Hello,

We maintain extra-high-voltage lines, and our crews climb lattice towers all day. Knees, backs and shoulders wear out first. We want a full-body powered exoskeleton suit that helps a climber step up and helps him hold his arms and tools up while he works. We would take 40 suits a year.

The hands must stay free, and nothing may reach below the knees, because the men climb on step bolts. Fall arrest stays with our own harness. The whole suit with its battery should weigh no more than 8 kg. At the hips it may be 650 mm wide at most, at its widest setting, so that a man can step through the bracing.

Each arm should carry 2.5 kg at the forearm with the arm held out level, for about a third of the working time. Each hip should give at least 18 N·m at the moment of stepping up. The suit must let the arm rise 140° from hanging, the elbow bend 115° and the thigh rise 115°. One size should fit the crew: 60 mm of difference in hip width, 40 mm in shoulder height and 50 mm in upper arm.

It runs on 24 V and should last three hours at an average of 40 W. It works outdoors, in rain and dust. With the power off, a man must still be able to climb down in it. Either hand must find an emergency stop that follows ISO 13850.

We can pay about EUR 25,000 a suit, tooling included. The builder is a small-series machinery firm with machining, sheet metal, welding, printing, sewing and electronics benches. It has regular suppliers for castings, mouldings, composites, extrusions, forgings, gears and heat treatment.

Regards,
Head of line maintenance

The designer's answer:

## What a climb asks of the suit

With hands free and nothing below the knee, no load path reaches the ground. The wearer carries the whole suit, and leg help has to come from the hip alone. The load cases are:

- **Shoulder:** arm level and straight at its longest setting, 305 mm of upper arm and 158 mm on to the forearm cuff. 2.5 × 9.81 × 0.463 = 11.4 N·m.
- **Elbow:** 2.5 × 9.81 × 0.158 = 3.9 N·m.
- **Hip:** 18 N·m for a step.

## Layout: following a shoulder that moves

| Choice | Taken | Weighed against it | Why that loses |
|---|---|---|---|
| Behind the shoulder | Two free 100 mm links and a swivel | One fixed upright hinge | The swivel stands 111 mm from the wearer's joint. Turning the arm 60° moves it 111 mm, and a fixed hinge would drag the cuff off the arm |
| Lifting sideways | Free hinge | A drive there too | Two more drives; a shoulder motor alone weighs 266 g |
| Drive | One planetary stage, 9.67:1 | Direct drive | At the hip, 18 / 2.2 × 8 mm = 65 mm of stack instead of 8 |
| | | A 50:1 gear | The wearer feels the rotor's inertia (50 / 9.67)² = 27 times as strongly with the power off |
| Back | Folded aluminium sheet | Carbon lay-up | Lighter, but the mould and hand work for 40 a year go against the price |

Abduction and flexion axes cross in the wearer's shoulder, so that point keeps its height in a sideways lift. At the hip, abduction and thigh rotation are also free. The rotation axis leans 23.6° to pass behind the middle of the thigh pad, so the drive's push does not twist the leg.

## One gear set, three motors

All six drives share gears, bearings and driver board. The sun has 9 teeth, the three planets 34 and the fixed ring 78, at module 0.5. That makes 240 suns and 720 planets a year, enough for proper hobbing. The motors differ, and with them the cases, rotor hubs and stator plates. The stators are 76 × 8 mm at the hip, 62 × 19 at the shoulder and 57 × 11 at the elbow. There are no brakes, so the joints turn with the power off.

| Joint | Needed | Rated, a third of the time | Peak |
|---|---|---|---|
| Shoulder | 11.4 N·m, and about 3 for the linkage's own weight | 1.4 × 9.67 × 0.95 = 12.9 | 18, held by the controller |
| Elbow | 3.9, and about 0.3 | 5.5 | 12 |
| Hip | 18 at the step | 8.3 | 20 |

- **Teeth:** the hip motor's 2.2 N·m puts 2,200 / 2.3 / 3 = 320 N on each planet, over an 8 mm face. Sun and planets are therefore case-hardened. Their flank pressure and life are still to be calculated.
- **Output bearing:** 18 N·m is 120 N at the upper cuff, which lies 96 mm inboard of the bearing. 120 + 2 × 11,600 / 32.7 = 830 N, against a rating of 3.83 kN.
- **Ends of travel:** each driven link meets a urethane buffer 3° beyond the controller's limit.

## From the arms down to the belt

Shoulder links, shoulder beam, back frame and belt carry the arm drives' reaction. For both arms at peak I estimate 59 N·m in the frame. Beside its windows, the two flanged sides of 2 mm sheet have a section modulus of about 590 mm³, so 59,000 / 590 = 100 MPa. 5052-H32 yields near 190. Beside the welds it softens to near 90, so the section there must be worked out before release. In the arm links I estimate 160 MPa at most, in 7075-T6 that yields near 500. Both need a load test.

At the hip, 20 N·m is 62 N on a pad 325 mm below the axis.

## Making forty a year

| Pieces | Material | Process | What it asks of the shape |
|---|---|---|---|
| Sun, planets | 16MnCr5 | Hobbed, case-hardened | Sun teeth run through and double as its spline |
| Ring gear | 42CrMo4 | Broached, hardened, ground | Open at both ends |
| Drive cases, rotor hubs, stator plates | 7075-T6 | Turned | Round seats, drilled lightening |
| Mounts, shoulder links, hip hub | 7075-T6 | Milled | Cutter radii in pockets |
| Back frame, pack lid | 5052-H32 | Laser cut and bent | One thickness; edges broken |
| Beam, cross tube, waist arms | 6061-T6 | Sawn or bent tube | Frame tubes' ends reamed after welding |
| Pod shells, hip and elbow caps, cuffs, pack housing | PA12 | Powder printing | Walls mostly 1.3 to 2.5 mm; threaded inserts |
| Belt, straps | Webbing | Cut and sewn | Free ends held by sliders or hook and loop |

Moulded covers would need a tool for each shape and hand, spread over 40 suits. Printing needs none.

Bought parts include motors, bearings, battery, computer, stop buttons, handset, connectors and buckles.

## Power, leads and the stop

The 24 V, 5 Ah battery holds 120 Wh. A 15 A fuse guards it, and above 31 V a chopper burns returned energy in a resistor on the pack's lid.

Each hip lead runs along its waist arm and hangs in a 24 mm bow that pays out as the waist is widened. Each arm lead runs in a 17 mm conduit to the shoulder (590 mm) and on to the elbow (410 mm), with slack for overhead work. Sealed connectors join the arm leads.

A stop button stands behind each hip pod, where a hanging hand finds it. The two are in series, on two channels: one opens a relay, the other a pair of transistors. Drives restart only when both buttons are released and the start key is then held.

## Building it, and getting back in

1. Build and close the six drives.
2. Weld beam, cross tube and gussets into the frame, ream the tube ends and paint.
3. Fit the pack, then the waist arms with their collars.
4. Build hips and arms on the bench, hang them on the frame and plug in finished leads.
5. Close the pack's lid, then fit pads and harness.

For service, eight screws open the pack. Three screws hold an arm pod's shell or a hip pod's cap, and the driver board lies directly under it.

## Check against the brief

| Target | Verdict |
|---|---|
| 8 kg | Missed: about 9.2 kg estimated. Aluminium instead of carbon is part of it. Question to the buyer: is 9.4 kg, with longer shoulder motors and heavier cells, acceptable, or shall we price carbon for frame and links? These weigh an estimated 1.7 kg, of which carbon would save about a third, so some 8.8 kg would remain. |
| Hands free, nothing below the knees | Hands met: the cuff bands end at most 158 + 40 = 198 mm from the elbow, short of the wrist. The thigh pads end 325 + 54 = 379 mm below the hip axis, close to a short man's knee: to be tried on the shortest climber |
| 650 mm at the hips | Met: 528 mm as set, 564 at the widest |
| 2.5 kg at each forearm, a third of the time | Missed at the shoulder. The load alone fits the rating, but with the linkage's weight it asks about 14.4 N·m against 12.9. Peak torque covers short holds. The shoulder motors need 24 mm of stack instead of 19: 12.9 × 24 / 19 = 16.3 N·m, for about 0.15 kg more. Elbow: 4.2 against 5.5, met if its closed pod sheds the heat |
| 18 N·m at the hip | The drive gives 20 by calculation, but heat allows 18 for only (8.3 / 18)² / 3 = 7% of the time. Whether a climb's pushes fit into that has to be worked out. To be tested: the collars hold the waist arms by friction, against up to 62 N × 0.515 m = 32 N·m about the cross tube, with the thigh raised about 50° |
| Arm 140°, elbow 115°, thigh 115° | Met: 160, 131 and 130, with the arm turned slightly clear of the body |
| Fit: 60, 40 and 50 mm | Met: 72, 50 and 60 |
| 24 V, 3 h at 40 W | To be tested: 120 / 40 = 3.0 h on nominal capacity, with nothing spare. Wear and cold take from that, so the pack needs 3.5 Ah cells instead of 2.5, for about 0.05 kg more: 24 × 7 / 40 = 4.2 h, and 3.4 h once a fifth is worn off. The test must be run in the cold |
| Rain and dust | To be tested: gaskets, glands and sealed connectors are in place |
| Climbing down unpowered | To be tested: no brakes, low ratio |
| Own fall-arrest harness | Not shown: frame and pack cover the place of its back ring. How both are worn together must be settled with the buyer |
| Stop to ISO 13850 | Missed as drawn: the red buttons stand on grey covers, without a yellow background; the covers must be yellow round them. The rest is to be tested. A stop also takes the help from a raised arm at once; how to keep a loaded arm from dropping is unsolved and holds up release |
| EUR 25,000 | Not costed: parts, work and tooling must be priced before release. Shared gears, folded sheet and printed covers serve it |

Trade-offs, some of them still open:

- Nothing powers a sideways lift, so an arm held out level to the side gets no help. Question to the buyer: is help in front enough, or must we add a drive? The upright hinges have no lock, so the drives help against weight only.
- Closed pods shed little heat. A heat run must show that the motors keep their one-third rating in them. Without pauses the shoulder holds 12.9 / √3 = 7.4 N·m.
- Overhead at peak torque the two arm cuffs still pass a couple of an estimated 8 to 9 N·m into the arm. So the controller must hold the shoulder there to what the load asks, 14.4 × cos 50° = 9.3 N·m at 140°, and a trial must show whether the arm bears the half that is left.
- A hanging forearm meets the hip pod before the free shoulder axes reach their full range.

## Next steps

The model below has none of these changes yet. All of them hold up its release.

1. Redraw the shoulder drives.
2. Colour the stops.
3. Set and try the overhead limit.
4. Get the buyer's answers on weight, sideways help and harness.
5. Change the battery's cells.
6. Settle teeth, welds, heat, the arm's drop at a stop, and price.

design.py (build123d, millimetres) builds the pieces and their assembly, and ends with product, the parts list, where each made piece names the folder of its shop programs. Its other words: bodies: what moves as one, the first standing still; joins: how the copies of a body hold; joints: a tree, each at 0 in the pose drawn; stops: copies that meet at the end of a range; couples: gears, screws, belts and cables; cables: drawn only; order: each copy with the way it comes from, and how far; show: about six seconds of the product at work; stands: false if it is held, hung or bolted down; mounted: what a wall, door or bench holds; yearly: how many are made in a year; spec: the ratings, loads, sizes and flows of such a product; drives: what moves each axis; tools: tool points with their payload; tolerances: datums, sizes and fits that matter, by piece. Part 1 of 5:

FILE: design.py
"""Powered exoskeleton for tower climbing: two hip drives, two shoulder drives, two elbow drives, a back pack and a harness."""

import math
from collections import defaultdict
from dataclasses import astuple, dataclass, replace
from functools import cache

from build123d import *


LEFT, RIGHT = 1, -1  # the wearer's sides; +x is his left, -y his front
HANDS = {LEFT: "left", RIGHT: "right"}

# ---------------------------------------------------------------- axes and pose
HIP_X, HIP_Z = 203, 394  # mounting face of a hip drive; heights start at the lower edge of the thigh pads
SHOULDER_Z = HIP_Z + 462  # the harness is measured from this height
SWING_X, TUBE_Y, BEAM_Z = 140, 148, HIP_Z + 468  # the first upright axis of each shoulder, on the shoulder beam
CHAIN_L, STEM_ASIDE = 100, 24  # each of the two links that follow the shoulder blade; the swivel's stem stands so far outside the abduction axis
STEM_DROP, STEM_DROP_SET = 75, (35, 85)  # from the beam down to the abduction axis, which is set to the wearer's height: as set, and its limits
SHOULDER_INBOARD, YOKE_BEHIND = 68, 92  # abduction and flexion axes cross in the wearer's shoulder: so far inside the drive's mounting face, and ahead of the abduction journal
ARM_LEAN = 10  # the wearer's straight arm leaves that point at this angle to the links, and runs through both cuffs
UPPER_ARM, UPPER_ARM_SET = 275, (245, 305)  # shoulder to elbow: as set, and its limits
KINK, KINK_AT = 45, 46  # the forearm neck bends inward this far from the elbow
HIP_HINGE = 69  # hip flexion axis down to the abduction pin
THIGH = 325  # hip flexion axis down to the middle of the pad

# Degrees from a wearer standing with hanging arms: forward, outward (abduction) and inward (swivel, rotation) count plus.
# Swing is the inner link's angle behind the beam, and fold the angle between the two links. With the swivel they let the arm's axes float, so that these turn about the wearer's shoulder.
RANGE = {"shoulder swing": (-20, 100), "shoulder fold": (18, 160), "shoulder swivel": (-25, 120), "shoulder abduction": (-30, 95), "shoulder flexion": (-45, 160),
         "elbow flexion": (0, 135), "hip flexion": (-40, 130), "hip abduction": (-30, 65), "hip rotation": (-20, 20)}
POSE = {LEFT: {"shoulder swing": 57, "shoulder fold": 68, "shoulder swivel": 46, "shoulder abduction": 32, "shoulder flexion": -10, "elbow flexion": 58,
               "hip flexion": -4, "hip abduction": 3, "hip rotation": 0},
        RIGHT: {"shoulder swing": 32, "shoulder fold": 97, "shoulder swivel": 73, "shoulder abduction": 34, "shoulder flexion": -17, "elbow flexion": 49,
                "hip flexion": -7, "hip abduction": -2, "hip rotation": 10}}
UPRIGHT = ("shoulder swing", "shoulder fold", "shoulder swivel")  # no weight turns these; as in a shoulder vest they stay free, and the drive is eased off as the arm comes down
# A hanging forearm meets the hip pod and the harness, and one thigh the other: an axis has its whole range only once the limb is swung or lifted clear.
LIMB_CLEAR = {"shoulder swing": {"shoulder fold": 135, "shoulder swivel": 30}, "shoulder fold": {"shoulder swivel": 0, "shoulder abduction": 60},
              "shoulder swivel": {"shoulder fold": 125, "shoulder abduction": 60}, "shoulder abduction": {"shoulder swivel": 10, "shoulder flexion": 90},
              "shoulder flexion": {"shoulder swivel": 10}, "hip abduction": {"hip flexion": 55}}
OVERRUN = 3  # the buffers stand this far beyond the controller's limits


# ---------------------------------------------------------------- drive: z runs outward from the mounting face
@dataclass(frozen=True)
class Size:
    """One of the three motor sizes. Gears, bearings and board are the same in all."""
    stator: float
    stack: float
    tooth: float
    spigot: float
    window: float
    rated: float  # N m at the motor, for a third of the time, as in climbing
    peak: float

    rotor = property(lambda self: self.stator + 6)
    bore = property(lambda self: self.rotor + 1)
    tube = property(lambda self: self.bore + 3)
    bolt_r = property(lambda self: self.tube / 2 + 1.5)
    flange = property(lambda self: self.tube + 8)
    window_r = property(lambda self: (self.spigot + self.bore) / 4 - 1)
    more = property(lambda self: max(0, self.stack + 2 * END_TURN - COIL_H))  # a long stack moves the drive's rear outward
    stator_z = property(lambda self: STATOR_Z + self.more / 2)
    rear_ball = property(lambda self: BALL_Z[1] + self.more)
    case_end = property(lambda self: CASE_END + self.more)
    end = property(lambda self: DRIVE_END + self.more)


ELBOW = Size(stator=57, stack=11, tooth=3, spigot=28, window=12, rated=0.6, peak=1.65)
SHOULDER = Size(stator=62, stack=19, tooth=3, spigot=30, window=13, rated=1.4, peak=2.5)
HIP = Size(stator=76, stack=8, tooth=4.5, spigot=40, window=17, rated=0.9, peak=2.2)

MODULE, PRESSURE_ANGLE, BACKLASH = 0.5, 20, 0.03
SUN_TEETH, PLANET_TEETH, RING_TEETH, SUN_SHIFT, SUN_TIP, SPLINE_TIP = 9, 34, 78, 0.5, 5.8, 5
RATIO, EFFICIENCY = 1 + RING_TEETH / SUN_TEETH, 0.95
PLANET_R = MODULE * (RING_TEETH - PLANET_TEETH) / 2
PLANET_TIP, RING_TIP = MODULE * (PLANET_TEETH + 2), MODULE * (RING_TEETH - 2)
PLANET_Z, PLANET_W, PLANET_BORE, PLANET_PIN, PLANET_PIN_L = 10.5, 8, 8, 4, 13.8  # needle bearing HK0408, in an N6 bore on an h5 pin
PRESS, LIGHT_PRESS = 0.02, 0.01  # a seat is so much smaller than its pin, or than a bearing ring or needle cup that must keep its play
SLIP = 0.02  # a piece that goes over bought pins has its holes so much larger, which takes up the scatter of their distance
RING_D, RING_Z, RING_W, RING_PRESS, RING_PILOT = 45, 10, 9, 0.04, 3
RING_PIN, RING_PIN_Z, KEYWAY_W, KEYWAY_DEEP = 2, 18, 2.1, 1  # two pins in the case key the ring gear
OUT_BORE, OUT_D, OUT_W, OUT_Z, OUT_PITCH = 25, 41, 8, -2, 32.7  # crossed roller bearing 25 x 41 x 8
SHIM_T, SHIM_NIP = 0.2, 0.03  # peeled at assembly, until the mount nips the output bearing's outer ring by so much
CASE_FRONT_D, CASE_FRONT_T, CASE_WAIST, CASE_THROAT = 61, 6, 50, 37
CASE_WEB_Z, CASE_WEB_T, CASE_FLANGE_T, CASE_END = 19.5, 2, 5, 42
MOUNT_PCD, MOUNT_T, MOUNT_R, MOUNT_BORE, MOUNT_FLOOR = 55, 6, 42, 37, 1
MOUNT_BAY = (28.5, 10, 11)  # a pocket between two screws: radius, width and half angle
LINK_Z, LINK_T, OUT_PCD, OUT_RING_D = -7, 8, 17, 30  # outer face of an output link
HEAD_POCKET_D, HEAD_POCKET = 26, 4.2
CARRIER_D, CARRIER_WEB, POST_R, POST_D = 36, (6.5, 10.3), 14.5, 6.5
POST_Z, CARRIER_PLATE_T = PLANET_Z + PLANET_W + 0.2, 2.5
PIN_POSITION = 0.02  # in carrier and plate, each planet pin's hole lies in a zone of this diameter
SHIELD = (SUN_TIP + 0.7, 52, 0.5)  # bore, outside and thickness of the disc that keeps the grease in the gears
ROTOR_Z, ROTOR_T, ROTOR_SHOULDER, SPLINE_END, SPLINE_PLAY, BOND = 22.5, 2, 13, 31.5, 0.03, 0.04
SHAFT_D, BALL_D, BALL_W, BALL_Z = 10, 19, 5, (26.5, 36.5)  # two bearings 6800 with C3 play
CLIP_D, CLIP_SLOT = 9.6, 1.1  # circlip DIN 471 10 x 1
STATOR_Z, COIL_H, END_TURN, STATOR_TEETH, POLES, AIR_GAP, MAGNET_T = 32.5, 14, 1.5, 18, 20, 0.4, 1.2
PLATE_PILOT, DRIVE_END = 1, 44
SENSOR_D, SENSOR_H = 6, 2.5
OUT_MAGNET = (OUT_RING_D, 36, 3.5)  # a ring against the output link, as far from the steel bearing as it can lie, read from the side: the joint's angle is known at switch-on
OUT_SENSOR, OUT_SENSOR_R, OUT_SENSOR_ANGLE = (8, 7, 4.8), 25.5, 30
OUT_SENSOR_NOSE = (OUT_MAGNET[1] / 2 + 1.5, 2.6)  # radius of its tip, and thickness: it reaches under the bearing, so that the chip lies 2.5 from the magnet
DRIVER_D, DRIVER_SCREW_R, SPACER_H, BOARD_T = 60, 25.5, 3, 1.6
DRIVER_Z = DRIVE_END + SPACER_H
DRIVER_SOCKETS = [(-13, 11), (-13, -11)]  # mouths of the two bus sockets, which face +x
MOTOR_PADS = [(x, 24) for x in (-3.5, 0, 3.5)]  # phase leads, over a window of the stator plate
THERMISTOR_PAD, OUT_SENSOR_PAD = (0, -24), (25.5, 5.5)
COVER_ANGLES, PLATE_ANGLES = (90, 210, 330), (30, 150, 270)  # screws in the rear flange
SCALLOP_R, SCALLOP_EAR = 4.5, 4  # the flanges are cut away between their screws
POST_PIN, POST_PIN_L, BUFFER_D, BUFFER_L = 8, 15, 16, 9  # at each end of a drive's range its link meets a urethane buffer on a post
GASKET_T, GASKET_GAP = 2, 1.5  # closed-cell foam, free and squeezed


# ---------------------------------------------------------------- passive pivots
@dataclass(frozen=True)
class Pivot:
    """A pin or journal, the two flanged dry bushes that it turns in, and the length between the faces that their flanges lie on."""
    d: float
    bush: float
    flange: float
    length: float
    lip: float  # thickness of a flange, and radius at a journal's root
    barrel: float

    mid = property(lambda self: self.lip + self.barrel / 2)
    journal = property(lambda self: 2 * self.mid + END_PLAY)


HIP_HINGE_PIN, ARM_HINGE_PIN = (Pivot(8, 10, 15, 7.5, 1, gap) for gap in (36.2, 26.2))  # pressed into a tongue, and borne by both ears of a fork
HIP_PIVOT, ARM_PIVOT = Pivot(12, 14, 20, 9, 1, 19.8), Pivot(20, 23, 30, 11.5, 1.5, 30)
END_PLAY, JOURNAL_PLAY, JOURNAL_TIP, JOURNAL_BORE, JOURNAL_SOLID = 0.2, 0.06, 0.5, 15, 13  # a journal is hard anodised; an arm's is hollow
BARREL_D, PIVOT_CAP_T = 29, 3.2
PEG_D, PEG_L, PEG_DEEP, PEG_SLOT_W, PEG_SLOT_DEEP = 5, 12, 7, 5.4, 4.4  # hardened
ARM_PEG_D, ARM_PEG_R, YOKE_PEG_L, SWIVEL_PEG_L = 6, 18.5, 18, 24
EAR_W, EAR_R, EAR_L, CORNER_R = 6, 22.5, 8, 3  # the ears that an arm's peg meets

# ---------------------------------------------------------------- arm
POD_WALL, POD_SKIRT_D, POD_SKIRT_TOP, POD_SEAL = 1.3, 88, 4, (80.8, 84.8)  # the shell's land presses a gasket on the mount
PODS = {"shoulder": (84, 6, 68), "elbow": (88, 14, 64)}  # diameter, edge radius and end
POD_POST_D, POD_POST_FLOOR, POD_RIB, POD_SEAM_Z, SEAM = 7.5, 3, (14, 2), 40, 0.4
PORT_THREAD, PORT_FLAT, PORT_NUT, PORT_FLANGE = 16, 14.8, (16, 19, 3), (21, 3)  # M12 power socket for rear mounting, M16 x 1.5 with a flat
PORT_BOSS, PORT_ROOM, PORT_WALL, PORT_OUT, PORT_REAR, PORT_PLUG = 26, 22, 3, 7, 8, 24
SHOULDER_PORTS, SHOULDER_PORT_Z = [(10, 14), (10, -14)], 76
ELBOW_PORT = (55, 25, 45, 59)  # degrees forward of the link and up from the barrel, radius and height of its face
BLOCK_L, BLOCK_W, BLOCK_FOOT, BLOCK_T, BLOCK_BAR = 30, 30, 8, 13, 17  # abduction block: length, width and thickness of its foot; thickness and width of its bar
CHAIN_W, CHAIN_H, CHAIN_BORE, CHAIN_BLEND, BARREL_TAPER = 17, 18, 13, 20, (9, 28)  # the hollow bars of the two shoulder links
SPOT_FACE_D, SPOT_FACE_DEEP = 15, 15.5  # in the outer link's slanted end, so that the drill of its bore starts square
EYE_H, EYE_PLAY, EYE_HEEL = 24, 1, 12.5  # the tongue of a shoulder hinge; at each end of its range the floor of the fork meets a flat on it
CLEVIS_EAR, CLEVIS_RELIEF, CLEVIS_TAPER, CLEVIS_PIN_L = 7, 3.5, (14, 30), 40
STEM_COLLAR_D, STEM_COLLAR_T, STEM_FLAT = 28, 3, 1  # the clamp screw lies along the flat, which clocks the stem and ends the setting
GRIP_D, GRIP_H, GRIP_LUG, GRIP_SCREW, GRIP_SEAT, SLIT_W = 26, 24, 17.5, 11.7, 8, 2.5  # the swivel link's slit clamp
BEAM_HEAD_L, BEAM_PLUG_L, BEAM_PINS = 19, 40, (29, 49)  # along the beam from the swing axis
BAR_W, HUB_D, UPPER_LINK_L, CLAMP_SCREWS = 22, 40, 199, (178, 192)
CLAMP_L, CLAMP_W, CLAMP_TOP, CLAMP_SKIRT = 28, 28, 6, 11
NECK_T, NECK_W, NECK_BEND, TONGUE_L, TONGUE_SCREWS = LINK_T, 20, 12, 56, (32, 48)
FORE_BLOCK, FORE_BLOCK_W, FORE_BLOCK_H, FORE_BAR_T, FORE_CRANK_R, FORE_ROUNDS = (24, 76), 30, 13, 6, 12, (2, 8)
RAIL_OFF, RAIL_END, RAIL_SLOT, KNOB_AT = 53, 184, 60, 144  # the forearm link ends in a rail so far from the arm's axis; along the arm from the wearer's elbow
ELBOW_CAP_D, ELBOW_CAP_H, ELBOW_CAP_ROUND, CAP_SCREW_R = 90, 14, 6, 16.5
GUARD_H, GUARD_WALL, GUARD_ROUND = 10.4, 1.2, 2  # covers the hub and the buffers of a shoulder or a hip, on the wearer's side
GUARDS = {"Shoulder": (90, BAR_W + 2), "Hip": (104, 42)}  # diameter, and width of the link's way out
GUARD_PAD_D = 82
SLOT_W, HIP_NECK_W = 5.5, 30
BUFFERS = {"shoulder flexion": (35, BAR_W), "elbow flexion": (35, NECK_W), "hip flexion": (42, HIP_NECK_W)}  # radius of the posts, and width of the link between them


@dataclass(frozen=True)
class Cuff:
    """A shell on a link, a padded band in it and a strap over its opening."""
    r: float  # inside of the shell
    along: float
    inboard: float
    lean: float

    at = property(lambda self: Pos(self.along, 0, -self.inboard) * Rot(0, self.lean, 0))


UPPER_CUFF_AT, ARM_SLOPE = 150, math.tan(math.radians(ARM_LEAN))
UPPER_CUFF, FORE_CUFF = Cuff(50, UPPER_CUFF_AT, SHOULDER_INBOARD + UPPER_CUFF_AT * ARM_SLOPE, ARM_LEAN), Cuff(42, KNOB_AT, RAIL_OFF, 0)
CUFF_T, CUFF_ROOT, CUFF_L, CUFF_WRAP, CUFF_FOOT, BAND_T, BAND_W, CUFF_SCREWS = 2.5, 4.5, 64, 140, 36, 4, 80, (149, 169)
CUFF_BAR, CUFF_BAR_TURN, CUFF_CHEEK, CUFF_TAILS = 6, 76, 6, (20, 90)  # a strap bar at each edge; degrees of the strap's sewn end and of its spare length

# ---------------------------------------------------------------- hip
HIP_POD_R, HIP_WALL, HIP_SEAM, HIP_POD_END = 50, 1.5, 53, 61
ARM_RISE, ARM_OFFSET = 20, 62  # the waist arm climbs backward, and passes this far over the hip axis
CROWN_ALONG, CROWN_R = 32, 27  # the pod's shoulder, on the waist arm's line
CROWN_POCKET = [(1, 2), (1, 46), (-61, 33), (-50, 2)]
HIP_SHARES = (1, 1, 0.97, 0.86, 0.73, 0.6, 0.47, 0.37)  # of the shoulder's distance from the axis, at even steps from the mount to the seam
TUBE_BLOCK, TUBE_BLOCK_W, TUBE_BLOCK_H, TUBE_SCREWS = (28, 68), 27, 29, (36, 60)
TUBE_DOWELS, TUBE_DOWEL = [(-16, -10), (16, 10)], (3, 10)  # from the tube block's middle
DOWEL_SLOT = (4, TUBE_DOWEL[0] + SLIP)  # length and width of the second dowel's seat, which points at the first
CORNER_NOTCH = (16, 28)  # in the cover, over the tube block's upper corner: its width, and its lean toward the crown
FORK_GAP, FORK_EAR, FORK_OUT, FORK_END, FORK_FLARE, FORK_PIN_L = HIP_HINGE_PIN.barrel, 7, 15, HIP_HINGE + 13, (44, 54), 50
FORK_BEVEL = (3.5, 10)  # off the upper corner of each ear, along and across the lever, so that the buffer stops it before an ear meets the pod
HINGE_Z = 1  # the abduction pin lies this far outboard of the mounting face
KNUCKLE_W, KNUCKLE_T, KNUCKLE_FOOT, HINGE_PEG, TURN_PEG = 34, 16, (25, -1), 12, 12.8  # its foot: down from the pin, and outward
SOCKET_W, STRUT_W, STRUT_T, STRUT_R = KNUCKLE_W, 30, 5, 110
# The rotation axis leans inward, through the middle of the cuff, so that the drive's push doesn't turn it
TURN_LEAN = round(math.degrees(math.atan2(STRUT_R - KNUCKLE_T / 2 + KNUCKLE_FOOT[1], THIGH - HIP_HINGE - KNUCKLE_FOOT[0])), 1)
STRUT_TOP = HIP_HINGE + 31
STRUT_SCREWS = [(down, across) for down in (5, 14) for across in (-10, 10)]
STOP_AT, STOP_CUP = (70, 28), (32, -11, 2)  # a stop button behind each pod: backward and outward; diameter, inner end and wall of its cup
STOP_EAR_R, STOP_EAR_D, STOP_EAR_H, STOP_LID_T = 19.5, 8, 7, 2.5  # a lid on a gasket keeps the cup dry
GLAND, GLAND_BOSS, STOP_GLAND = (12, 8, 15, 22), 18, (22, -1.5)  # M12 x 1.5: thread, its length, spanner size, height; from the cup's axis, and outward
CAP_SKIRT = (78, 81.6)  # it shuts the driver board in, on a gasket
STRUT_LINE = [(-STRUT_W / 2, -STRUT_TOP), (-STRUT_W / 2, -172), (165, -270), (180, -345)]  # round the thigh, and down from the hip axis
STRUT_BEND = 45
PAD_W, PAD_H, PAD_T, PAD_CORNER, PAD_BEAD, LINER_T = 135, 108, 3, 14, 1.2, 6
PAD_SLOT, RING_TURN, RING_LIFT = -29, 38, 4  # degrees round the thigh of the strap slot and of the D-ring
D_RING = (48, 58, 4)  # length, width and wire
CATCH_W, CATCH_T, CATCH_POST, CATCH_REACH, CATCH_BARB, CATCH_RAMP = 12, 3, 8, 14, 0.6, 30  # the hook for the D-ring: its tongue springs over the wire
THIGH_STRAP_W = 45


# ---------------------------------------------------------------- back
@dataclass(frozen=True)
class Series:
    """A family of latching one-row connectors, by its catalogue sizes."""
    name: str
    amps: float
    pitch: float
    rim: float  # a socket is so much wider than its ways
    deep: float
    height: float
    pin_row: float  # behind the mouth
    peg_back: float
    peg_inset: float
    peg_hole: float


MICRO_FIT = Series("Micro-Fit+ 3.0", amps=13, pitch=3, rim=3.6, deep=9.9, height=5.6, pin_row=8.92, peg_back=4.6, peg_inset=2.15, peg_hole=3)
NANO_FIT = Series("Nano-Fit 2.5", amps=6.5, pitch=2.5, rim=0.94, deep=8.5, height=4.8, pin_row=10.38, peg_back=3.2, peg_inset=0, peg_hole=1.7)

FRAME_Y, FRAME_T, FRAME_HALF, FRAME_FLANGE, FRAME_EAR, FRAME_END = 126, 2, 78, 24, 42, 20
FRAME_TAPER, FRAME_BLENDS = 40, (30, 100)  # the upper ear runs out into the flange over this length; radii at the feet of the lower and the upper ear
FRAME_EDGE, LID_EDGE = 0.3, 0.2  # their cut edges are broken by brushing
TAB_W, TAB_L, TAB_BELOW, TAB_HOLE_D, BELT_DOWN, BELT_TILT = 124, 53, 32, 26, 34, 14
GUSSET_X, GUSSET_DEEP, GUSSET_TOP, GUSSET_KNEE = 57, 24, 6, 17  # each side of the belt's tab: from the middle; from the web; its top and its knee, below the cross tube's axis
GUSSET_TOE, GUSSET_PAST, WELD_GAP = 3, 6, 0.15  # depth of its lower end, which lies so far past the belt's screws; round a tube
SLEEVE_D, SLEEVE_WALL, ARM_D, TUBE_WALL, ARM_BEND, ARM_END = 25.4, 1.6, 22, 1.5, 55, 58
CROSS_HALF, CROSS_BOLT, CROSS_PITCH, CROSS_SLIT = 125, 86, 18, 28  # a bolt picks the width; a collar on the slit end clamps the waist arm
COLLAR_D, COLLAR_W, COLLAR_LUGS, COLLAR_SCREW = 32, 15, 19, 17.5  # seat-post clamp for 25.4 tube
ARM_LINE = (TUBE_Y + ARM_OFFSET * math.sin(math.radians(ARM_RISE))) / math.cos(math.radians(ARM_RISE))
CROSS_Z = HIP_Z + ARM_OFFSET * math.cos(math.radians(ARM_RISE)) + ARM_LINE * math.sin(math.radians(ARM_RISE))
PACK_Z, PACK_W, PACK_H, PACK_DEEP, PACK_WALL, PACK_CORNER, LID_T = HIP_Z + 150, 146, 250, 51, 1.4, 5, 0.8
PACK_RIM, LID_POST_D, LID_COLLAR, LID_SKIRT = 5, 11, 6.4, 6  # the lid presses its gasket until it lies on the collars
PACK_SCREWS = [(x, y) for x in (-58, 58) for y in (9, PACK_H - 9)]
LID_SCREWS = [(x, y) for x in (-PACK_W / 2 + 6, PACK_W / 2 - 6) for y in (14, 160, PACK_H - 14)] + [(0, 6), (0, PACK_H - 6)]
BATTERY, BATTERY_AT = (68, 130, 40), (-32, 86)
BRACKET_W, BRACKET_T, BRACKET_FOOT, BRACKET_HOLE, CUSHION_T = 16, 1.5, 14, 5, 2
CUSHION = (BRACKET_W, 110, CUSHION_T, 3)
COMPUTER, COMPUTER_AT = (56, 85, 1.4), (35, 64)
COMPUTER_SCREWS = [(x, y) for x in (-24.5, 24.5) for y in (-39, 19)]  # the 58 x 49 pattern of single-board computers
POWER_BOARD, POWER_AT, BOSS_Z = (120, 58), (0, 205), 7
POWER_SCREWS = [(x, y) for x in (-56, 0, 56) for y in (-11, 25) if x or y > 0]
# Only the four limbs, whose pins are alike, share a plug: every other lead fits its own socket alone.
POWER_SOCKETS = {"battery": (MICRO_FIT, 6, -47, -29, -90), "panel": (MICRO_FIT, 5, -25, -29, -90), "stop": (NANO_FIT, 5, -7, -29, -90), "computer": (NANO_FIT, 2, 5.5, -29, -90),
                 "serial": (MICRO_FIT, 3, 18.5, -29, -90), "left hip": (MICRO_FIT, 4, 34.5, -29, -90), "right hip": (MICRO_FIT, 4, 51.5, -29, -90), "left arm": (MICRO_FIT, 4, -36, 16, 180),
                 "right arm": (MICRO_FIT, 4, 36, 16, 0), "brake": (MICRO_FIT, 2, 36, 0, 0), "handset": (NANO_FIT, 4, -13.5, 27.8, 90)}  # series, ways, mouth, heading
RESISTOR, RESISTOR_AT = (15.8, 20.7, 5), (36, 175)  # TO-247, on the lid, which cools it
PANEL_Z, SWITCH_Y, CHARGE_Y, PACK_PORT_Y, PACK_GLAND_Y = 33.5, 82, 112, 215, 42
HANDSET, HANDSET_CLIP, HANDSET_AT = (42, 26, 13), (10, 2), 78  # on the right waist arm, under the wearer's hand: its case; width and wall of its clip; along the arm
GROMMET, GROMMET_LIP, GROMMET_X = (16, 9, 2.8), 1.2, 15  # width, height and groove of a split grommet for two leads
BACK_PAD, LUMBAR_W, LUMBAR_T, LUMBAR_HOLE = (150, 250, 10, 20), 80, 5, 11
SOCKET_WALL, PLUG_IN, PLUG_OUT = 1.2, 6, 8
HIP_LEAD, ARM_LEAD, PIGTAIL, SIGNAL_LEAD, CONDUIT_D = 5, 6.5, 4, 3, 17  # power cores of 0.75 and 1.5 mm2, with a CAN pair
LEAD_SAG = 24  # the leads to a hip hang in a bow, which pays out as the waist is set wider
TIE_W, TIE_T = 4.8, 1

# ---------------------------------------------------------------- harness
WEB_T, SEAM_GAP, BAR_D = 1.5, 0.05, 3
SLIDER_L, SLIDER_DOWN, SLIDER_OFF, SLIDER_TAIL = 22, 32, 27, 23  # below the shoulder on its strap; from a buckle's bar; webbing to grip beyond it
STRAP_X, STRAP_LEAN, STRAP_W, STRAP_Y, STRAP_TAIL = 101, 3, 38, -121, 265
STRAP_ARCH = (90, 30, 34, 70, 60)  # radius, angle, straight, radius over the collar bone, radius behind
SHOULDER_PAD_T, SHOULDER_PAD, SHOULDER_PAD_DROP, SHOULDER_PAD_FLARE = WEB_T, (-24, 36), 176, 44
SHOULDER_LINER_T = 4
STERNUM_Z, STERNUM_W, CHEST_Z, CHEST_W, LINK_X = SHOULDER_Z - 67, 20, SHOULDER_Z - 124, 48, 51
CHEST_LINK = (44, 60, 5)
TAG, TAG_AT = (38, 26, WEB_T, 2), (-142, SHOULDER_Z - 46)
SIDE_W, SIDE_TOP, SIDE_LOOP, HOOK = 25, (143, SHOULDER_Z - 178), (34, 20, 3), (22, 42, 4)
BELT_W, BELT_HALF, BELT_BACK, BELT_SIDE, BELT_HIP, BELT_FRONT = STRAP_W, 182, 110, 56, (80, 25, 34), 105
BELT_SCREWS = (-45, 0, 45)


@dataclass(frozen=True)
class Buckle:
    """A side-release buckle by its catalogue sizes, and the eye of the webbing round its bars."""
    strap: float
    width: float
    height: float
    length: float
    socket: float
    slot: float
    bar: float
    wall: float
    mouth: float
    eye: float

    reach = property(lambda self: (self.length - self.bar) / 2)  # from its middle to each bar
    centred = property(lambda self: Pos(self.socket - self.length / 2, 0, -self.height / 2))


BELT_BUCKLE, STERNUM_BUCKLE = Buckle(BELT_W, 43.5, 8.5, 63, 41, 4, 4, 1.5, 7.5, 6.1), Buckle(STERNUM_W, 26, 7.5, 42, 27, 3.2, 2.8, 1.3, 5, 5)

# ---------------------------------------------------------------- standard parts
PITCH = {2.5: 0.45, 3: 0.5, 4: 0.7, 5: 0.8, 6: 1, 8: 1, 12: 1.5}
CLEARANCE = {2.5: 2.9, 3: 3.4, 4: 4.5, 5: 5.5, 6: 6.6}
CAP_HEAD = {2.5: (4.5, 2.5, 2), 3: (5.5, 3, 2.5), 4: (7, 4, 3), 5: (8.5, 5, 4), 6: (10, 6, 5)}  # ISO 4762: head, height, key
BUTTON_HEAD = {3: (5.7, 1.65, 2), 4: (7.6, 2.2, 2.5), 5: (9.5, 2.75, 3)}  # ISO 7380
SUNK_HEAD = {3: (6.72, 1.86, 2), 4: (8.96, 2.48, 2.5), 5: (11.2, 3.1, 3)}  # ISO 10642
INSERT_L = {2.5: 4, 3: 4, 4: 6, 5: 7}
LEAD_IN, DRILL_POINT, REAM_STOCK = 0.3, 118, 0.15
BASE = (Align.CENTER, Align.CENTER, Align.MIN)
TOP = (Align.CENTER, Align.CENTER, Align.MAX)


# ================================================================ features that many pieces share
def sin(angle):
    return math.sin(math.radians(angle))


def cos(angle):
    return math.cos(math.radians(angle))


def polar(r, angle):
    return r * cos(angle), r * sin(angle)


def circle_of(r, angles):
    return [polar(r, angle) for angle in angles]


def above(z):
    return Plane.XY.offset(z)


def below(z):
    """A face at height z that looks down; its y runs against the piece's."""
    return Plane((0, 0, z), (1, 0, 0), (0, 0, -1))


def revolved(profile):
    """A solid of revolution about Z from (radius, z) corners."""
    with BuildPart() as part:
        with BuildSketch(Plane.XZ):
            Polygon(*profile, align=None)
        revolve(axis=Axis.Z)
    return part.part


def sleeve(bore, outside, z0, z1, edge=0.0):
    """The profile of a ring, with its four edges broken."""
    a, b = bore / 2, outside / 2
    if not edge:
        return [(a, z0), (b, z0), (b, z1), (a, z1)]
    return [(a + edge, z0), (b - edge, z0), (b, z0 + edge), (b, z1 - edge), (b - edge, z1), (a + edge, z1), (a, z1 - edge), (a, z0 + edge)]


@dataclass
class Holes:
    """Like holes in one face, whose normal points out of the piece. The pilot drill runs on for `run` beyond `depth`."""
    face: Plane
    points: list
    d: float
    depth: float
    kind: str = "drill"
    run: float = 0.0
    blind: bool = False
    mouth: float = 0.0
    point_angle: float = DRILL_POINT

    @property
    def pilot(self):
        return round(self.d, 1) - REAM_STOCK if self.kind == "ream" else self.d - (PITCH[self.d] if self.kind == "tap" else 0)

    @property
    def point(self):
        return self.pilot / 2 / math.tan(math.radians(self.point_angle / 2))

    @property
    def places(self):
        return [Location(self.face) * Pos(*point) for point in self.points]

    def cutter(self):
        r, floor = self.d / 2, -self.depth - self.run
        profile = [(0, 0), (self.mouth / 2, 0), (r, r - self.mouth / 2)] if self.mouth else [(0, 0), (r, 0)]
        profile += [(r, -self.depth)] + ([(self.pilot / 2, -self.depth), (self.pilot / 2, floor)] if self.run else [])
        return revolved(profile + [(0, floor - self.point * self.blind)])


def clear(face, points, m, depth, sunk=False):
    return Holes(face, points, CLEARANCE[m], depth, mouth=SUNK_HEAD[m][0] * sunk if sunk else 0)


def tapped(face, points, m, depth, blind=False):
    return Holes(face, points, m, depth, "tap", 2 * PITCH[m] * blind, blind)


def reamed(face, points, d, depth, blind=False):
    return Holes(face, points, d, depth, "ream", 0.6 * blind, blind, d + 2 * LEAD_IN)


def pressed(face, points, d, depth, blind=False):
    """Reamed under size for a dowel pin."""
    return reamed(face, points, d - PRESS, depth, blind)


def slipped(face, points, d, depth, blind=False):
    """Reamed over size, for a dowel pin that is pressed into the other piece."""
    return reamed(face, points, d + SLIP, depth, blind)


def drill(*sets):
    """Cuts the holes from the part that is being built."""
    for holes in sets:
        cutter = holes.cutter()
        with Locations(*holes.places):
            add(cutter, mode=Mode.SUBTRACT)


def cut_edges(sheet, thickness):
    """Both edges of every cut face of a sheet-metal piece, but for its round holes."""
    across = lambda edge: abs(edge.length - thickness) < 0.001
    return [edge for face in sheet.faces() if len(face.edges().filter_by(across)) > 1 for edge in face.edges() if not across(edge)]


def arc_slot(r, width, start, end):
    with BuildSketch() as slot:
        with BuildLine(mode=Mode.PRIVATE) as middle:
            CenterArc((0, 0), r, start, end - start)
        SlotArc(middle.edge(), width)
    return slot.sketch


def peg_slot(joint, towards, r):
    """The slot in which a stop peg meets both ends of a passive joint's range."""
    low, high = RANGE[joint]
    half = (high - low) / 2 - math.degrees((PEG_SLOT_W - PEG_D) / 2 / r)
    return arc_slot(r, PEG_SLOT_W, towards - half, towards + half)


def on_circle(sketch, r, *centres):
    """The corners of a sketch that lie on a circle about one of these points."""
    return [v for v in sketch.vertices() if any(abs(math.dist((v.X, v.Y), centre) - r) < 0.01 for centre in centres or [(0, 0)]) and abs(v.Y) > 0.01]


def gear_outline(teeth, root, tip, shift=0.0, thinned=BACKLASH):
    """Involute teeth between two diameters, the first one centred on +x."""
    alpha = math.radians(PRESSURE_ANGLE)
    base = MODULE * teeth / 2 * math.cos(alpha)

    def half(r):
        roll = math.acos(min(base / r, 1))
        return math.degrees((math.pi / 2 + 2 * shift * math.tan(alpha) - thinned / MODULE) / teeth + math.tan(alpha) - alpha - math.tan(roll) + roll)

    foot, top, pitch = root / 2, tip / 2, 360 / teeth
    radii, arcs = (foot, (foot + top) / 2, top), []
    for centre in (k * pitch for k in range(teeth)):
        arcs += [[polar(r, centre - half(r)) for r in radii], circle_of(top, (centre - half(top), centre, centre + half(top))),
                 [polar(r, centre + half(r)) for r in radii[::-1]], circle_of(foot, (centre + half(foot), centre + pitch / 2, centre + pitch - half(foot)))]
    with BuildSketch() as outline:
        add(Face(Wire([Edge.make_three_point_arc(*arc) for arc in arcs])))
    return outline.sketch


# A course is the middle line of a strip, from the origin along +x: a number is a straight, (radius, degrees) a bend to the left.
def follow(course, at=Location()):
    """Where a course ends, and which way it heads there."""
    for leg in course:
        if isinstance(leg, tuple):
            side = math.copysign(leg[0], leg[1])
            at = at * Pos(0, side) * Rot(0, 0, leg[1]) * Pos(0, -side)
        else:
            at = at * Pos(leg, 0)
    return at


def course_through(corners, radii):
    """The start and the course of a line through corners that are rounded."""
    headings = [math.degrees(math.atan2(b[1] - a[1], b[0] - a[0])) for a, b in zip(corners, corners[1:])]
    turns = [(b - a + 180) % 360 - 180 for a, b in zip(headings, headings[1:])]
    cuts = [0, *(r * math.tan(math.radians(abs(turn) / 2)) for r, turn in zip(radii, turns)), 0]
    course = []
    for k, (a, b) in enumerate(zip(corners, corners[1:])):
        course += [math.dist(a, b) - cuts[k] - cuts[k + 1], *([(radii[k], turns[k])] if k < len(turns) else [])]
    return Pos(*corners[0]) * Rot(0, 0, headings[0]), course


LAYER = WEB_T + SEAM_GAP  # from one layer of webbing to the next


def fold(bar, way, tail=10):
    """Webbing round a bar and back onto itself."""
    r, angle, ease = (bar + WEB_T) / 2, 25, 4
    back = (2 * r - LAYER - (r + ease) * (1 - cos(angle))) / sin(angle)
    return [(r, way * (180 + angle)), back, (ease, -way * angle), tail]


BAR_WRAP, EASE = (BAR_D + WEB_T) / 2, 1.6  # the middle line of webbing round a bar; the straight between two of its bends
WEAVE = [(BAR_WRAP + LAYER, 70), EASE, (BAR_WRAP, -140), EASE, (BAR_WRAP + LAYER, 70)]


def woven(length, at):
    """A straight of webbing that passes over the middle bar of a slider, so far along, with room for a second layer."""
    half = follow(WEAVE).position.X / 2
    return [at - half, *WEAVE, length - at - half]


def back_on_top(course):
    """A second layer on the left of a course, from its end to its start."""
    return backward([(leg[0] - math.copysign(LAYER, leg[1]), leg[1]) if isinstance(leg, tuple) else leg for leg in course])


def doubled(course, bar):
    """Round a bar at the end of a course, and back along it through its slider: a pull on the free end tightens the strap."""
    turn = fold(bar, 1)[:-1]
    return [*turn, *back_on_top([*course[:-1], course[-1] + follow(turn).position.X])]


def backward(course, hand=-1):
    """The same course from its other end; with hand 1, its mirror image."""
    return [(leg[0], hand * leg[1]) if isinstance(leg, tuple) else leg for leg in reversed(course)]


def strip_section(course, thickness):
    with BuildSketch() as section:
        with BuildLine():
            at = Location()
            edge = lambda place, side: (place * Pos(0, side * thickness / 2)).position
            Line(edge(at, -1), edge(at, 1))
            for leg in course:
                end = follow([leg], at)
                for side in (-1, 1):
                    if isinstance(leg, tuple):
                        ThreePointArc(edge(at, side), edge(follow([(leg[0], leg[1] / 2)], at), side), edge(end, side))
                    else:
                        Line(edge(at, side), edge(end, side))
                at = end
            Line(edge(at, -1), edge(at, 1))
        make_face()
    return section.sketch


def strip(course, width, thickness=WEB_T):
    """A band along a course, its width about z = 0."""
    with BuildPart() as band:
        extrude(strip_section(course, thickness), amount=width / 2, dir=(0, 0, 1), both=True)
    return band.part


def wire_loop(length, width, wire, corner):
    """A closed loop of round wire in the XY plane, by its outside sizes."""
    with BuildPart() as loop:
        with BuildSketch(mode=Mode.PRIVATE) as middle:
            RectangleRounded(length - wire, width - wire, corner)
        path = middle.wire()
        with BuildSketch(Plane(path @ 0, z_dir=path % 0)):
            Circle(wire / 2)
        sweep(path=path)
    return loop.part


# ================================================================ drive
def case_outside(size):
    flange_z, web_end = size.case_end - CASE_FLANGE_T, CASE_WEB_Z + CASE_WEB_T
    return [(CASE_FRONT_D / 2 - LEAD_IN, 0), (CASE_FRONT_D / 2, LEAD_IN), (CASE_FRONT_D / 2, CASE_FRONT_T), (CASE_WAIST / 2, CASE_FRONT_T), (CASE_WAIST / 2, CASE_WEB_Z),
            (size.tube / 2 - 1, CASE_WEB_Z), (size.tube / 2, web_end - 1), (size.tube / 2, flange_z), (size.flange / 2, flange_z), (size.flange / 2, size.case_end - LEAD_IN), (size.flange / 2 - LEAD_IN, size.case_end)]


def case_inside(size):
    web_end, seat, r = CASE_WEB_Z + CASE_WEB_T, OUT_Z + OUT_W + SHIM_T - SHIM_NIP, (OUT_D - LIGHT_PRESS) / 2
    return [(size.bore / 2 + LEAD_IN, size.case_end), (size.bore / 2, size.case_end - LEAD_IN), (size.bore / 2, web_end), (RING_D / 2 + 0.5, web_end), (RING_D / 2, web_end - 0.5), (RING_D / 2, RING_Z),
            (CASE_THROAT / 2, RING_Z), (CASE_THROAT / 2, seat), (r, seat), (r, 0.5), (r + 0.5, 0)]


def ring_pin_faces(r):
    return [Plane((0, way * r, RING_PIN_Z), (1, 0, 0), (0, way, 0)) for way in (1, -1)]


MOUNT_POINTS = circle_of(MOUNT_PCD / 2, range(0, 360, 60))


def case_holes(size):
    pins = [Holes(face, [(0, 0)], RING_PIN, (CASE_WAIST - RING_D) / 2 + 0.1) for face in ring_pin_faces(CASE_WAIST / 2)]
    return [tapped(below(0), MOUNT_POINTS, 3, CASE_FRONT_T), tapped(above(size.case_end), circle_of(size.bolt_r, COVER_ANGLES + PLATE_ANGLES), 2.5, CASE_FLANGE_T), *pins]


def scallops(root, angles):
    """Cuts in a flange, down to this diameter."""
    r = root / 2 + 0.2 + SCALLOP_R
    half = 30 - math.degrees((SCALLOP_EAR + SCALLOP_R) / r)
    with BuildSketch() as cuts:
        for angle in angles:
            add(arc_slot(r, 2 * SCALLOP_R, angle - half, angle + half))
    return cuts.sketch


def rear_scallops(size):
    return scallops(size.tube, range(0, 360, 60))


def front_scallops():
    """The flange stays whole where the output sensor sits."""
    return scallops(CASE_WAIST, range(OUT_SENSOR_ANGLE + 60, 360, 60))


@cache
def make_drive_case(size):
    """Holds the output bearing, the ring gear and the motor in line."""
    with BuildPart() as case:
        add(revolved(case_outside(size) + case_inside(size)))
        extrude(front_scallops(), amount=CASE_FRONT_T, dir=(0, 0, 1), mode=Mode.SUBTRACT)
        extrude(rear_scallops(size), amount=size.end, dir=(0, 0, 1), mode=Mode.SUBTRACT)
        drill(*case_holes(size))
    return case.part


def ring_spaces():
    return gear_outline(RING_TEETH, RING_TIP, MODULE * (RING_TEETH + 2.5), thinned=-BACKLASH)


KEYWAY_R, RING_PILOT_D = RING_D / 2 - KEYWAY_DEEP, RING_D - 0.06


def ring_profile(stock=0.0):
    """Its pilot slips into the case, until the keyways have found their pins."""
    r, pilot = (RING_D + RING_PRESS) / 2 + stock, RING_PILOT_D / 2 + stock
    return [(RING_TIP / 2, 0), (pilot - 0.3, 0), (pilot, 0.3), (pilot, RING_PILOT), (r, RING_PILOT + 0.5), (r, RING_W), (RING_TIP / 2, RING_W)]


@cache
def make_ring_gear():
    with BuildPart() as ring:
        add(revolved(ring_profile()))
        extrude(ring_spaces(), amount=RING_W, dir=(0, 0, 1), mode=Mode.SUBTRACT)
        with PolarLocations(KEYWAY_R, 2, 90):
            Box(2 * KEYWAY_DEEP, KEYWAY_W, RING_W, align=(Align.MIN, Align.CENTER, Align.MIN), mode=Mode.SUBTRACT)
    return ring.part


@cache
def make_planet_gear():
    with BuildPart() as planet:
        extrude(gear_outline(PLANET_TEETH, MODULE * (PLANET_TEETH - 2.5), PLANET_TIP), amount=PLANET_W, dir=(0, 0, 1))
        drill(reamed(above(PLANET_W), [(0, 0)], PLANET_BORE - LIGHT_PRESS, PLANET_W))
    return planet.part


SUN_ROOT, SUN_L, SUN_SHOULDER = MODULE * (SUN_TEETH - 2.5 + 2 * SUN_SHIFT), SPLINE_END - PLANET_Z, ROTOR_Z - PLANET_Z


@cache
def make_sun_gear():
    """Its teeth, turned down, run on into the rotor hub as a spline; the step seats on the hub."""
    with BuildPart() as sun:
        extrude(gear_outline(SUN_TEETH, SUN_ROOT, SUN_TIP, SUN_SHIFT), amount=SUN_L, dir=(0, 0, 1))
        add(revolved(sleeve(SPLINE_TIP, 2 * SUN_TIP, SUN_SHOULDER, SUN_L)), mode=Mode.SUBTRACT)
    return sun.part


PLANET_ANGLES = (0, 120, 240)
PLANET_POINTS, POST_POINTS = circle_of(PLANET_R, PLANET_ANGLES), circle_of(POST_R, (60, 180, 300))
OUT_SCREWS, OUT_DOWELS = circle_of(OUT_PCD / 2, (30, 150, 210, 330)), circle_of(OUT_PCD / 2, (90, 270))
CARRIER_END, PIN_SEAT, SUN_ROOM, DOWEL_SEAT = LINK_Z + 0.2, 3, 3.6, 6.5
PIN_RUN, FLAT_POINT = 0.5, 180  # a planet pin's seat lies over the output bearing's shoulder: a flat-bottom drill runs only so far past it


def carrier_profile(top):
    seat, hub = OUT_Z + OUT_W, OUT_BORE / 2
    return [(0, CARRIER_END), (hub - 0.5, CARRIER_END), (hub, CARRIER_END + 0.5), (hub, seat), (OUT_RING_D / 2, seat), (OUT_RING_D / 2, CARRIER_WEB[0]),
            (CARRIER_D / 2, CARRIER_WEB[0]), (CARRIER_D / 2, top), (0, top)]


def carrier_holes():
    seats = replace(pressed(above(CARRIER_WEB[1]), PLANET_POINTS, PLANET_PIN, PIN_SEAT, True), run=PIN_RUN, point_angle=FLAT_POINT)
    return [tapped(below(CARRIER_END), OUT_SCREWS, 4, 11.5, True), pressed(below(CARRIER_END), OUT_DOWELS, 4, DOWEL_SEAT, True), Holes(below(CARRIER_END), [(0, 0)], 9, 8.5, blind=True),
            tapped(above(POST_Z), POST_POINTS, 3, 6.5, True), seats]


@cache
def make_planet_carrier():
    with BuildPart() as carrier:
        add(revolved(carrier_profile(CARRIER_WEB[1])))
        with BuildSketch(above(CARRIER_WEB[1])):
            with Locations(*POST_POINTS):
                Circle(POST_D / 2)
        extrude(amount=POST_Z - CARRIER_WEB[1])
        with BuildSketch(above(CARRIER_WEB[1])):  # room for the sun's end
            Circle(4)
        extrude(amount=-SUN_ROOM, mode=Mode.SUBTRACT)
        drill(*carrier_holes())
    return carrier.part


def carrier_plate_holes():
    face = above(CARRIER_PLATE_T)
    return [clear(face, POST_POINTS, 3, CARRIER_PLATE_T, sunk=True), slipped(face, PLANET_POINTS, PLANET_PIN, CARRIER_PLATE_T)]


CARRIER_PLATE = sleeve(9, RING_TIP - 0.6, 0, CARRIER_PLATE_T)


@cache
def make_carrier_plate():
    with BuildPart() as plate:
        add(revolved(CARRIER_PLATE))
        drill(*carrier_plate_holes())
    return plate.part


OUTPUT_RING = sleeve(OUT_BORE + 0.1, OUT_RING_D, 0, OUT_Z - LINK_Z, LEAD_IN)


@cache
def make_output_ring():
    """The link's screws clamp the bearing's inner ring through it."""
    return revolved(OUTPUT_RING)


def rotor_seat(size):
    return size.rotor - 2

def rotor_outside(size):
    r, shaft, groove = (rotor_seat(size) - BOND) / 2, (SHAFT_D + LIGHT_PRESS) / 2, size.rear_ball + BALL_W
    return [(r, ROTOR_Z), (r, ROTOR_Z + ROTOR_T), (ROTOR_SHOULDER / 2, ROTOR_Z + ROTOR_T), (ROTOR_SHOULDER / 2, BALL_Z[0]), (shaft, BALL_Z[0]), (shaft, groove), (CLIP_D / 2, groove),
            (CLIP_D / 2, groove + CLIP_SLOT), (shaft, groove + CLIP_SLOT), (shaft, size.end - LEAD_IN), (shaft - LEAD_IN, size.end)]


def rotor_spline():
    return gear_outline(SUN_TEETH, SUN_ROOT + 0.05, SPLINE_TIP + 2 * SPLINE_PLAY, SUN_SHIFT, BACKLASH - 2 * SPLINE_PLAY)


def rotor_holes(size):
    vents = Holes(above(ROTOR_Z + ROTOR_T), circle_of(size.rotor * 0.3, range(0, 360, 60)), size.window + 2, ROTOR_T)
    magnet_seat = Holes(above(size.end), [(0, 0)], SENSOR_D + 0.05, SENSOR_H)
    return [vents, magnet_seat, Holes(above(size.end), [(0, 0)], SPLINE_TIP + 0.1, size.end - SPLINE_END, blind=True)]


@cache
def make_rotor_hub(size):
    with BuildPart() as hub:
        add(revolved([(0, ROTOR_Z), *rotor_outside(size), (0, size.end)]))
        drill(*rotor_holes(size))
        extrude(above(ROTOR_Z) * rotor_spline(), amount=SPLINE_END - ROTOR_Z, dir=(0, 0, 1), mode=Mode.SUBTRACT)
    return hub.part


def stator_plate_outside(size):
    r, seat, pilot, face = (size.spigot - BOND) / 2, size.stator_z + size.stack / 2, (size.bore - 0.05) / 2, size.case_end - PLATE_PILOT
    return [(r - LEAD_IN, BALL_Z[0]), (r, BALL_Z[0] + LEAD_IN), (r, seat), (r + 1, seat), (r + 1, face), (pilot, face), (pilot, size.case_end), (size.flange / 2, size.case_end), (size.flange / 2, size.end)]


BALL_SEAT_R = (BALL_D - LIGHT_PRESS) / 2
DRIVER_SCREWS = circle_of(DRIVER_SCREW_R, (60, 180, 300))


def stator_plate_inside(size):
    web = BALL_D / 2 - 1
    return [(BALL_SEAT_R + LEAD_IN, size.end), (BALL_SEAT_R, size.end - LEAD_IN), (BALL_SEAT_R, size.rear_ball), (web, size.rear_ball), (web, BALL_Z[0] + BALL_W),
            (BALL_SEAT_R, BALL_Z[0] + BALL_W), (BALL_SEAT_R, BALL_Z[0] + LEAD_IN), (BALL_SEAT_R + LEAD_IN, BALL_Z[0])]


def stator_plate_holes(size):
    face, web = above(size.end), size.end - size.case_end + PLATE_PILOT
    holes = [tapped(face, DRIVER_SCREWS, 2.5, web), Holes(face, circle_of(size.bolt_r, COVER_ANGLES + PLATE_ANGLES), 2.7, web),
             Holes(face, circle_of(size.window_r, range(30, 360, 60)), size.window, web)]
    if size is not ELBOW:  # a ring of holes lightens a thick spigot
        holes.append(Holes(face, circle_of((size.spigot + BALL_D) / 4, range(0, 360, 40 if size is HIP else 30)), 7.5 if size is HIP else 3, size.end - BALL_Z[0]))
    return holes


@cache
def make_stator_plate(size):
    with BuildPart() as plate:
        add(revolved(stator_plate_outside(size) + stator_plate_inside(size)))
        extrude(rear_scallops(size), amount=size.end, dir=(0, 0, 1), mode=Mode.SUBTRACT)
        drill(*stator_plate_holes(size))
    return plate.part


@cache
def make_stator(size):
    """Bought: a laminated star of 18 teeth, with a coil on each."""
    r = size.stator / 2
    yoke = r - 11
    with BuildPart() as stator:
        with BuildSketch(above(size.stator_z)):
            Circle(r)
            Circle(r - 1.2, mode=Mode.SUBTRACT)
            with PolarLocations(r, STATOR_TEETH, 180 / STATOR_TEETH):
                Rectangle(4, 2, mode=Mode.SUBTRACT)
            with PolarLocations((yoke + r - 1) / 2, STATOR_TEETH):
                Rectangle(r - yoke, size.tooth)
            Circle(yoke)
            Circle(size.spigot / 2, mode=Mode.SUBTRACT)
        extrude(amount=size.stack / 2, both=True)
        with Locations((0, 0, size.stator_z)), PolarLocations(yoke + 5, STATOR_TEETH):
            Box(8, yoke * 0.32, COIL_H + size.more)
    return stator.part


@cache
def make_magnet_ring(size):
    """Bought: a steel ring with 20 magnets."""
    inner = size.stator / 2 + AIR_GAP
    back, seat, end = inner + MAGNET_T, ROTOR_Z + ROTOR_T, size.stator_z + size.stack / 2 + 0.5
    with BuildPart() as ring:
        add(revolved([(rotor_seat(size) / 2, ROTOR_Z), (size.rotor / 2, ROTOR_Z), (size.rotor / 2, end), (back, end), (back, seat), (rotor_seat(size) / 2, seat)]))
        with BuildSketch(above(end)):
            with PolarLocations(inner + MAGNET_T / 2 + 0.1, POLES):
                Rectangle(MAGNET_T + 0.2, inner * 0.25)
        extrude(amount=-size.stack - 1)
    return ring.part


def roller_track(side):
    p, h, mid = OUT_PITCH / 2, 2.1, OUT_W / 2
    ridge = [(p, mid - h), (p + h, mid), (p, mid + h)]
    if side > 0:
        return [(r + 0.25, z) for r, z in [(p, 0), *ridge, (p, OUT_W)]]
    return [(p - 0.25, 0), (p - 0.25, mid - h), *ridge, (p - 0.25, mid + h), (p - 0.25, OUT_W)]


@cache
def make_output_bearing(side):
    """Outer (1) or inner (-1) ring; the row of rollers is the ridge on the inner one."""
    r = (OUT_D if side > 0 else OUT_BORE) / 2
    return revolved([*roller_track(side), (r - side * 0.4, OUT_W), (r, OUT_W - 0.4), (r, 0.4), (r - side * 0.4, 0)])


@cache
def make_ring(bore, outside, height, edge=0.0):
    """Rings of small bearings, spacers, shims, buffers and gaskets."""
    return revolved(sleeve(bore, outside, 0, height, edge))


NEEDLE_D, NEEDLE_COUNT, CUP_WALL = 1.5, 8, 0.5


@cache
def make_needle_bearing_cup():
    with BuildPart() as cup:
        Cylinder(PLANET_BORE / 2, PLANET_W)
        fillet(cup.edges().filter_by(GeomType.CIRCLE), 0.8 * CUP_WALL)
        Cylinder(PLANET_BORE / 2 - CUP_WALL, PLANET_W - 2 * CUP_WALL, mode=Mode.SUBTRACT)
        Cylinder(PLANET_PIN / 2 + 0.2 * NEEDLE_D, PLANET_W, mode=Mode.SUBTRACT)
    return cup.part


@cache
def make_needle_bearing_needles():
    middle, room = (PLANET_PIN + NEEDLE_D) / 2, PLANET_W - 2 * CUP_WALL
    with BuildPart() as needles:
        Cylinder(middle + 0.25 * NEEDLE_D, room - 0.2)
        Cylinder(middle - 0.2 * NEEDLE_D, room, mode=Mode.SUBTRACT)
        with PolarLocations(middle, NEEDLE_COUNT):
            Cylinder(NEEDLE_D / 2 - 0.01, room - 1.2)
    return needles.part


@cache
def make_circlip():
    with BuildPart() as clip:
        with BuildSketch():
            with Locations((0, 0.35)):
                Circle(CLIP_D / 2 + 1.45)
            with Locations((-2.7, -6), (2.7, -6)):
                Circle(1.6)
                Circle(0.75, mode=Mode.SUBTRACT)
            Circle(CLIP_D / 2, mode=Mode.SUBTRACT)
            Rectangle(2.4, 10, align=(Align.CENTER, Align.MAX), mode=Mode.SUBTRACT)
        extrude(amount=1)
    return clip.part


def socket_pegs(series, ways, x, y, heading):
    """The holes in a board for the pegs of a socket."""
    aside, back = (ways - 1) * series.pitch / 2 - series.peg_inset, series.peg_back
    pegs = (0,) if series is MICRO_FIT and ways < 4 else (-aside, aside)
    return Holes(above(BOARD_T), [(x - back * cos(heading) - s * sin(heading), y - back * sin(heading) + s * cos(heading)) for s in pegs], series.peg_hole, BOARD_T)


@cache
def make_driver_board():
    with BuildPart() as board:
        Cylinder(DRIVER_D / 2, BOARD_T, align=BASE)
        drill(Holes(above(BOARD_T), DRIVER_SCREWS, 2.7, BOARD_T), *(socket_pegs(MICRO_FIT, 4, *mouth, 0) for mouth in DRIVER_SOCKETS))
    return board.part


def drive_seat_holes():
    return clear(below(-MOUNT_T), MOUNT_POINTS, 3, MOUNT_T, sunk=True)


def post_angles(joint, hand):
    """Where the two buffers stand in a mount, behind the link and ahead of it."""
    (low, high), (r, width) = RANGE[joint], BUFFERS[joint]
    beyond = OVERRUN + math.degrees(math.asin((width + BUFFER_D) / 2 / r))
    return hand * (beyond - low), -hand * (high + beyond)


BUFFER_POST = [(0, 0), *sleeve(0, POST_PIN + PRESS, 0, POST_PIN_L, LEAD_IN)[1:5], (0, POST_PIN_L)]


def post_holes(joint, hand):
    return pressed(below(-MOUNT_T), circle_of(BUFFERS[joint][0], [-angle for angle in post_angles(joint, hand)]), POST_PIN, MOUNT_T)


@cache
def make_buffer_post():
    return revolved(BUFFER_POST)


def sensor_angle(joint):
    """The drives of elbow and hip stand turned by half a circle."""
    return OUT_SENSOR_ANGLE + 180 * (joint != "shoulder flexion")


def mount_groove(joint, hand):
    """Lightens the mount between its posts and between its screws. It stays whole on the side where its stalk, bar or crown leaves it."""
    inner, outer = CASE_FRONT_D / 2 + 1, BUFFERS[joint][0] + 4.5
    r, (start, end) = (inner + outer) / 2, sorted(post_angles(joint, hand))
    margin = math.degrees((POST_PIN + (outer - inner) / 2) / r)
    stalk, (bay_r, bay_w, half) = hand * {"shoulder flexion": 90, "elbow flexion": 180, "hip flexion": 150}[joint], MOUNT_BAY
    with BuildSketch() as groove:
        add(arc_slot(r, outer - inner, start + margin, end - margin))
        for angle in range(30, 360, 60):
            at_post = BUFFERS[joint][0] < bay_r + bay_w and max(cos(angle - start), cos(angle - end)) > cos(30)
            if angle != sensor_angle(joint) and cos(angle - stalk) < cos(45) and not at_post:
                add(arc_slot(bay_r, bay_w, angle - half, angle + half))
    return groove.sketch


def sensor_pocket(joint):
    """The output sensor hangs into it. A thin wall parts it from the bore, so that no rain gets into the pod."""
    with BuildSketch() as pocket:
        with PolarLocations(OUT_SENSOR_NOSE[0] - 0.2, 1, sensor_angle(joint)):
            RectangleRounded(OUT_SENSOR[0] + 7, OUT_SENSOR[1] + 3, 2.2, align=(Align.MIN, Align.CENTER))
    return pocket.sketch


def cut_drive_seat(joint, hand):
    """In a mount: the pilot that clamps the output bearing, six screws, the sensor's pocket and the posts of the buffers."""
    Cylinder(MOUNT_BORE / 2, MOUNT_T, align=TOP, mode=Mode.SUBTRACT)
    Cylinder(OUT_D / 2 + 0.02, -OUT_Z, align=TOP, mode=Mode.SUBTRACT)
    for pocket in (mount_groove(joint, hand), sensor_pocket(joint)):
        extrude(pocket, amount=MOUNT_T - MOUNT_FLOOR, dir=(0, 0, -1), mode=Mode.SUBTRACT)
    drill(drive_seat_holes(), post_holes(joint, hand))


CAP_SCREWS = circle_of(CAP_SCREW_R, (90, 270))


def output_holes(thickness):
    """In a link on a drive's output: four screws, two dowels, and the threads for its cap."""
    face = above(LINK_Z)
    return [clear(face, OUT_SCREWS, 4, thickness), slipped(face, OUT_DOWELS, 4, thickness), tapped(face, CAP_SCREWS, 3, thickness)]


def cut_head_pocket():
    with Locations((0, 0, LINK_Z - LINK_T)):
        Cylinder(HEAD_POCKET_D / 2, HEAD_POCKET, align=BASE, mode=Mode.SUBTRACT)


GUARD_END = LINK_Z - GUARD_H


@cache
def make_guard(kind):
    """Turns with the link, and keeps sleeve and skin out of the gap that the link closes on its buffers."""
    d, way_out = GUARDS[kind]
    with BuildPart() as guard:
        with Locations((0, 0, LINK_Z)):
            Cylinder(d / 2, GUARD_H, align=TOP)
        fillet(guard.edges().group_by(Axis.Z)[0], GUARD_ROUND)
        offset(amount=-GUARD_WALL, openings=guard.faces().sort_by(Axis.Z)[-1])
        with Locations((0, 0, LINK_Z - LINK_T)):
            Cylinder(HUB_D / 2 + 1, GUARD_H - LINK_T, align=TOP)
            Cylinder(HEAD_POCKET_D / 2 - 1, GUARD_H - LINK_T - GUARD_WALL, align=TOP, mode=Mode.SUBTRACT)
        with Locations((d / 2, 0, LINK_Z)):
            Box(20, way_out, LINK_T + 0.4, align=TOP, mode=Mode.SUBTRACT)
        drill(clear(below(GUARD_END), CAP_SCREWS, 3, GUARD_H - LINK_T, sunk=True))
    return guard.part


@cache
def make_guard_pad():
    """Lies on the wearer's shoulder."""
    with BuildPart() as pad:
        Cylinder(GUARD_PAD_D / 2, BAND_T, align=BASE)
    return pad.part


@cache
def journal(pivot, length):
    """Stands on z = 0, with a fillet at its root."""
    r, root = (pivot.d - JOURNAL_PLAY) / 2, pivot.lip
    with BuildPart() as stub:
        with BuildSketch(Plane.XZ):
            Polygon((0, 0), (r + root, 0), (r + root, root), (r, root), (r, length - JOURNAL_TIP), (r - JOURNAL_TIP, length), (0, length), align=None)
            with Locations((r + root, root)):
                Circle(root, mode=Mode.SUBTRACT)
        revolve(axis=Axis.Z)
    return stub.part


def pivot_cap_hole():
    return clear(above(PIVOT_CAP_T), [(0, 0)], 5, PIVOT_CAP_T, sunk=True)
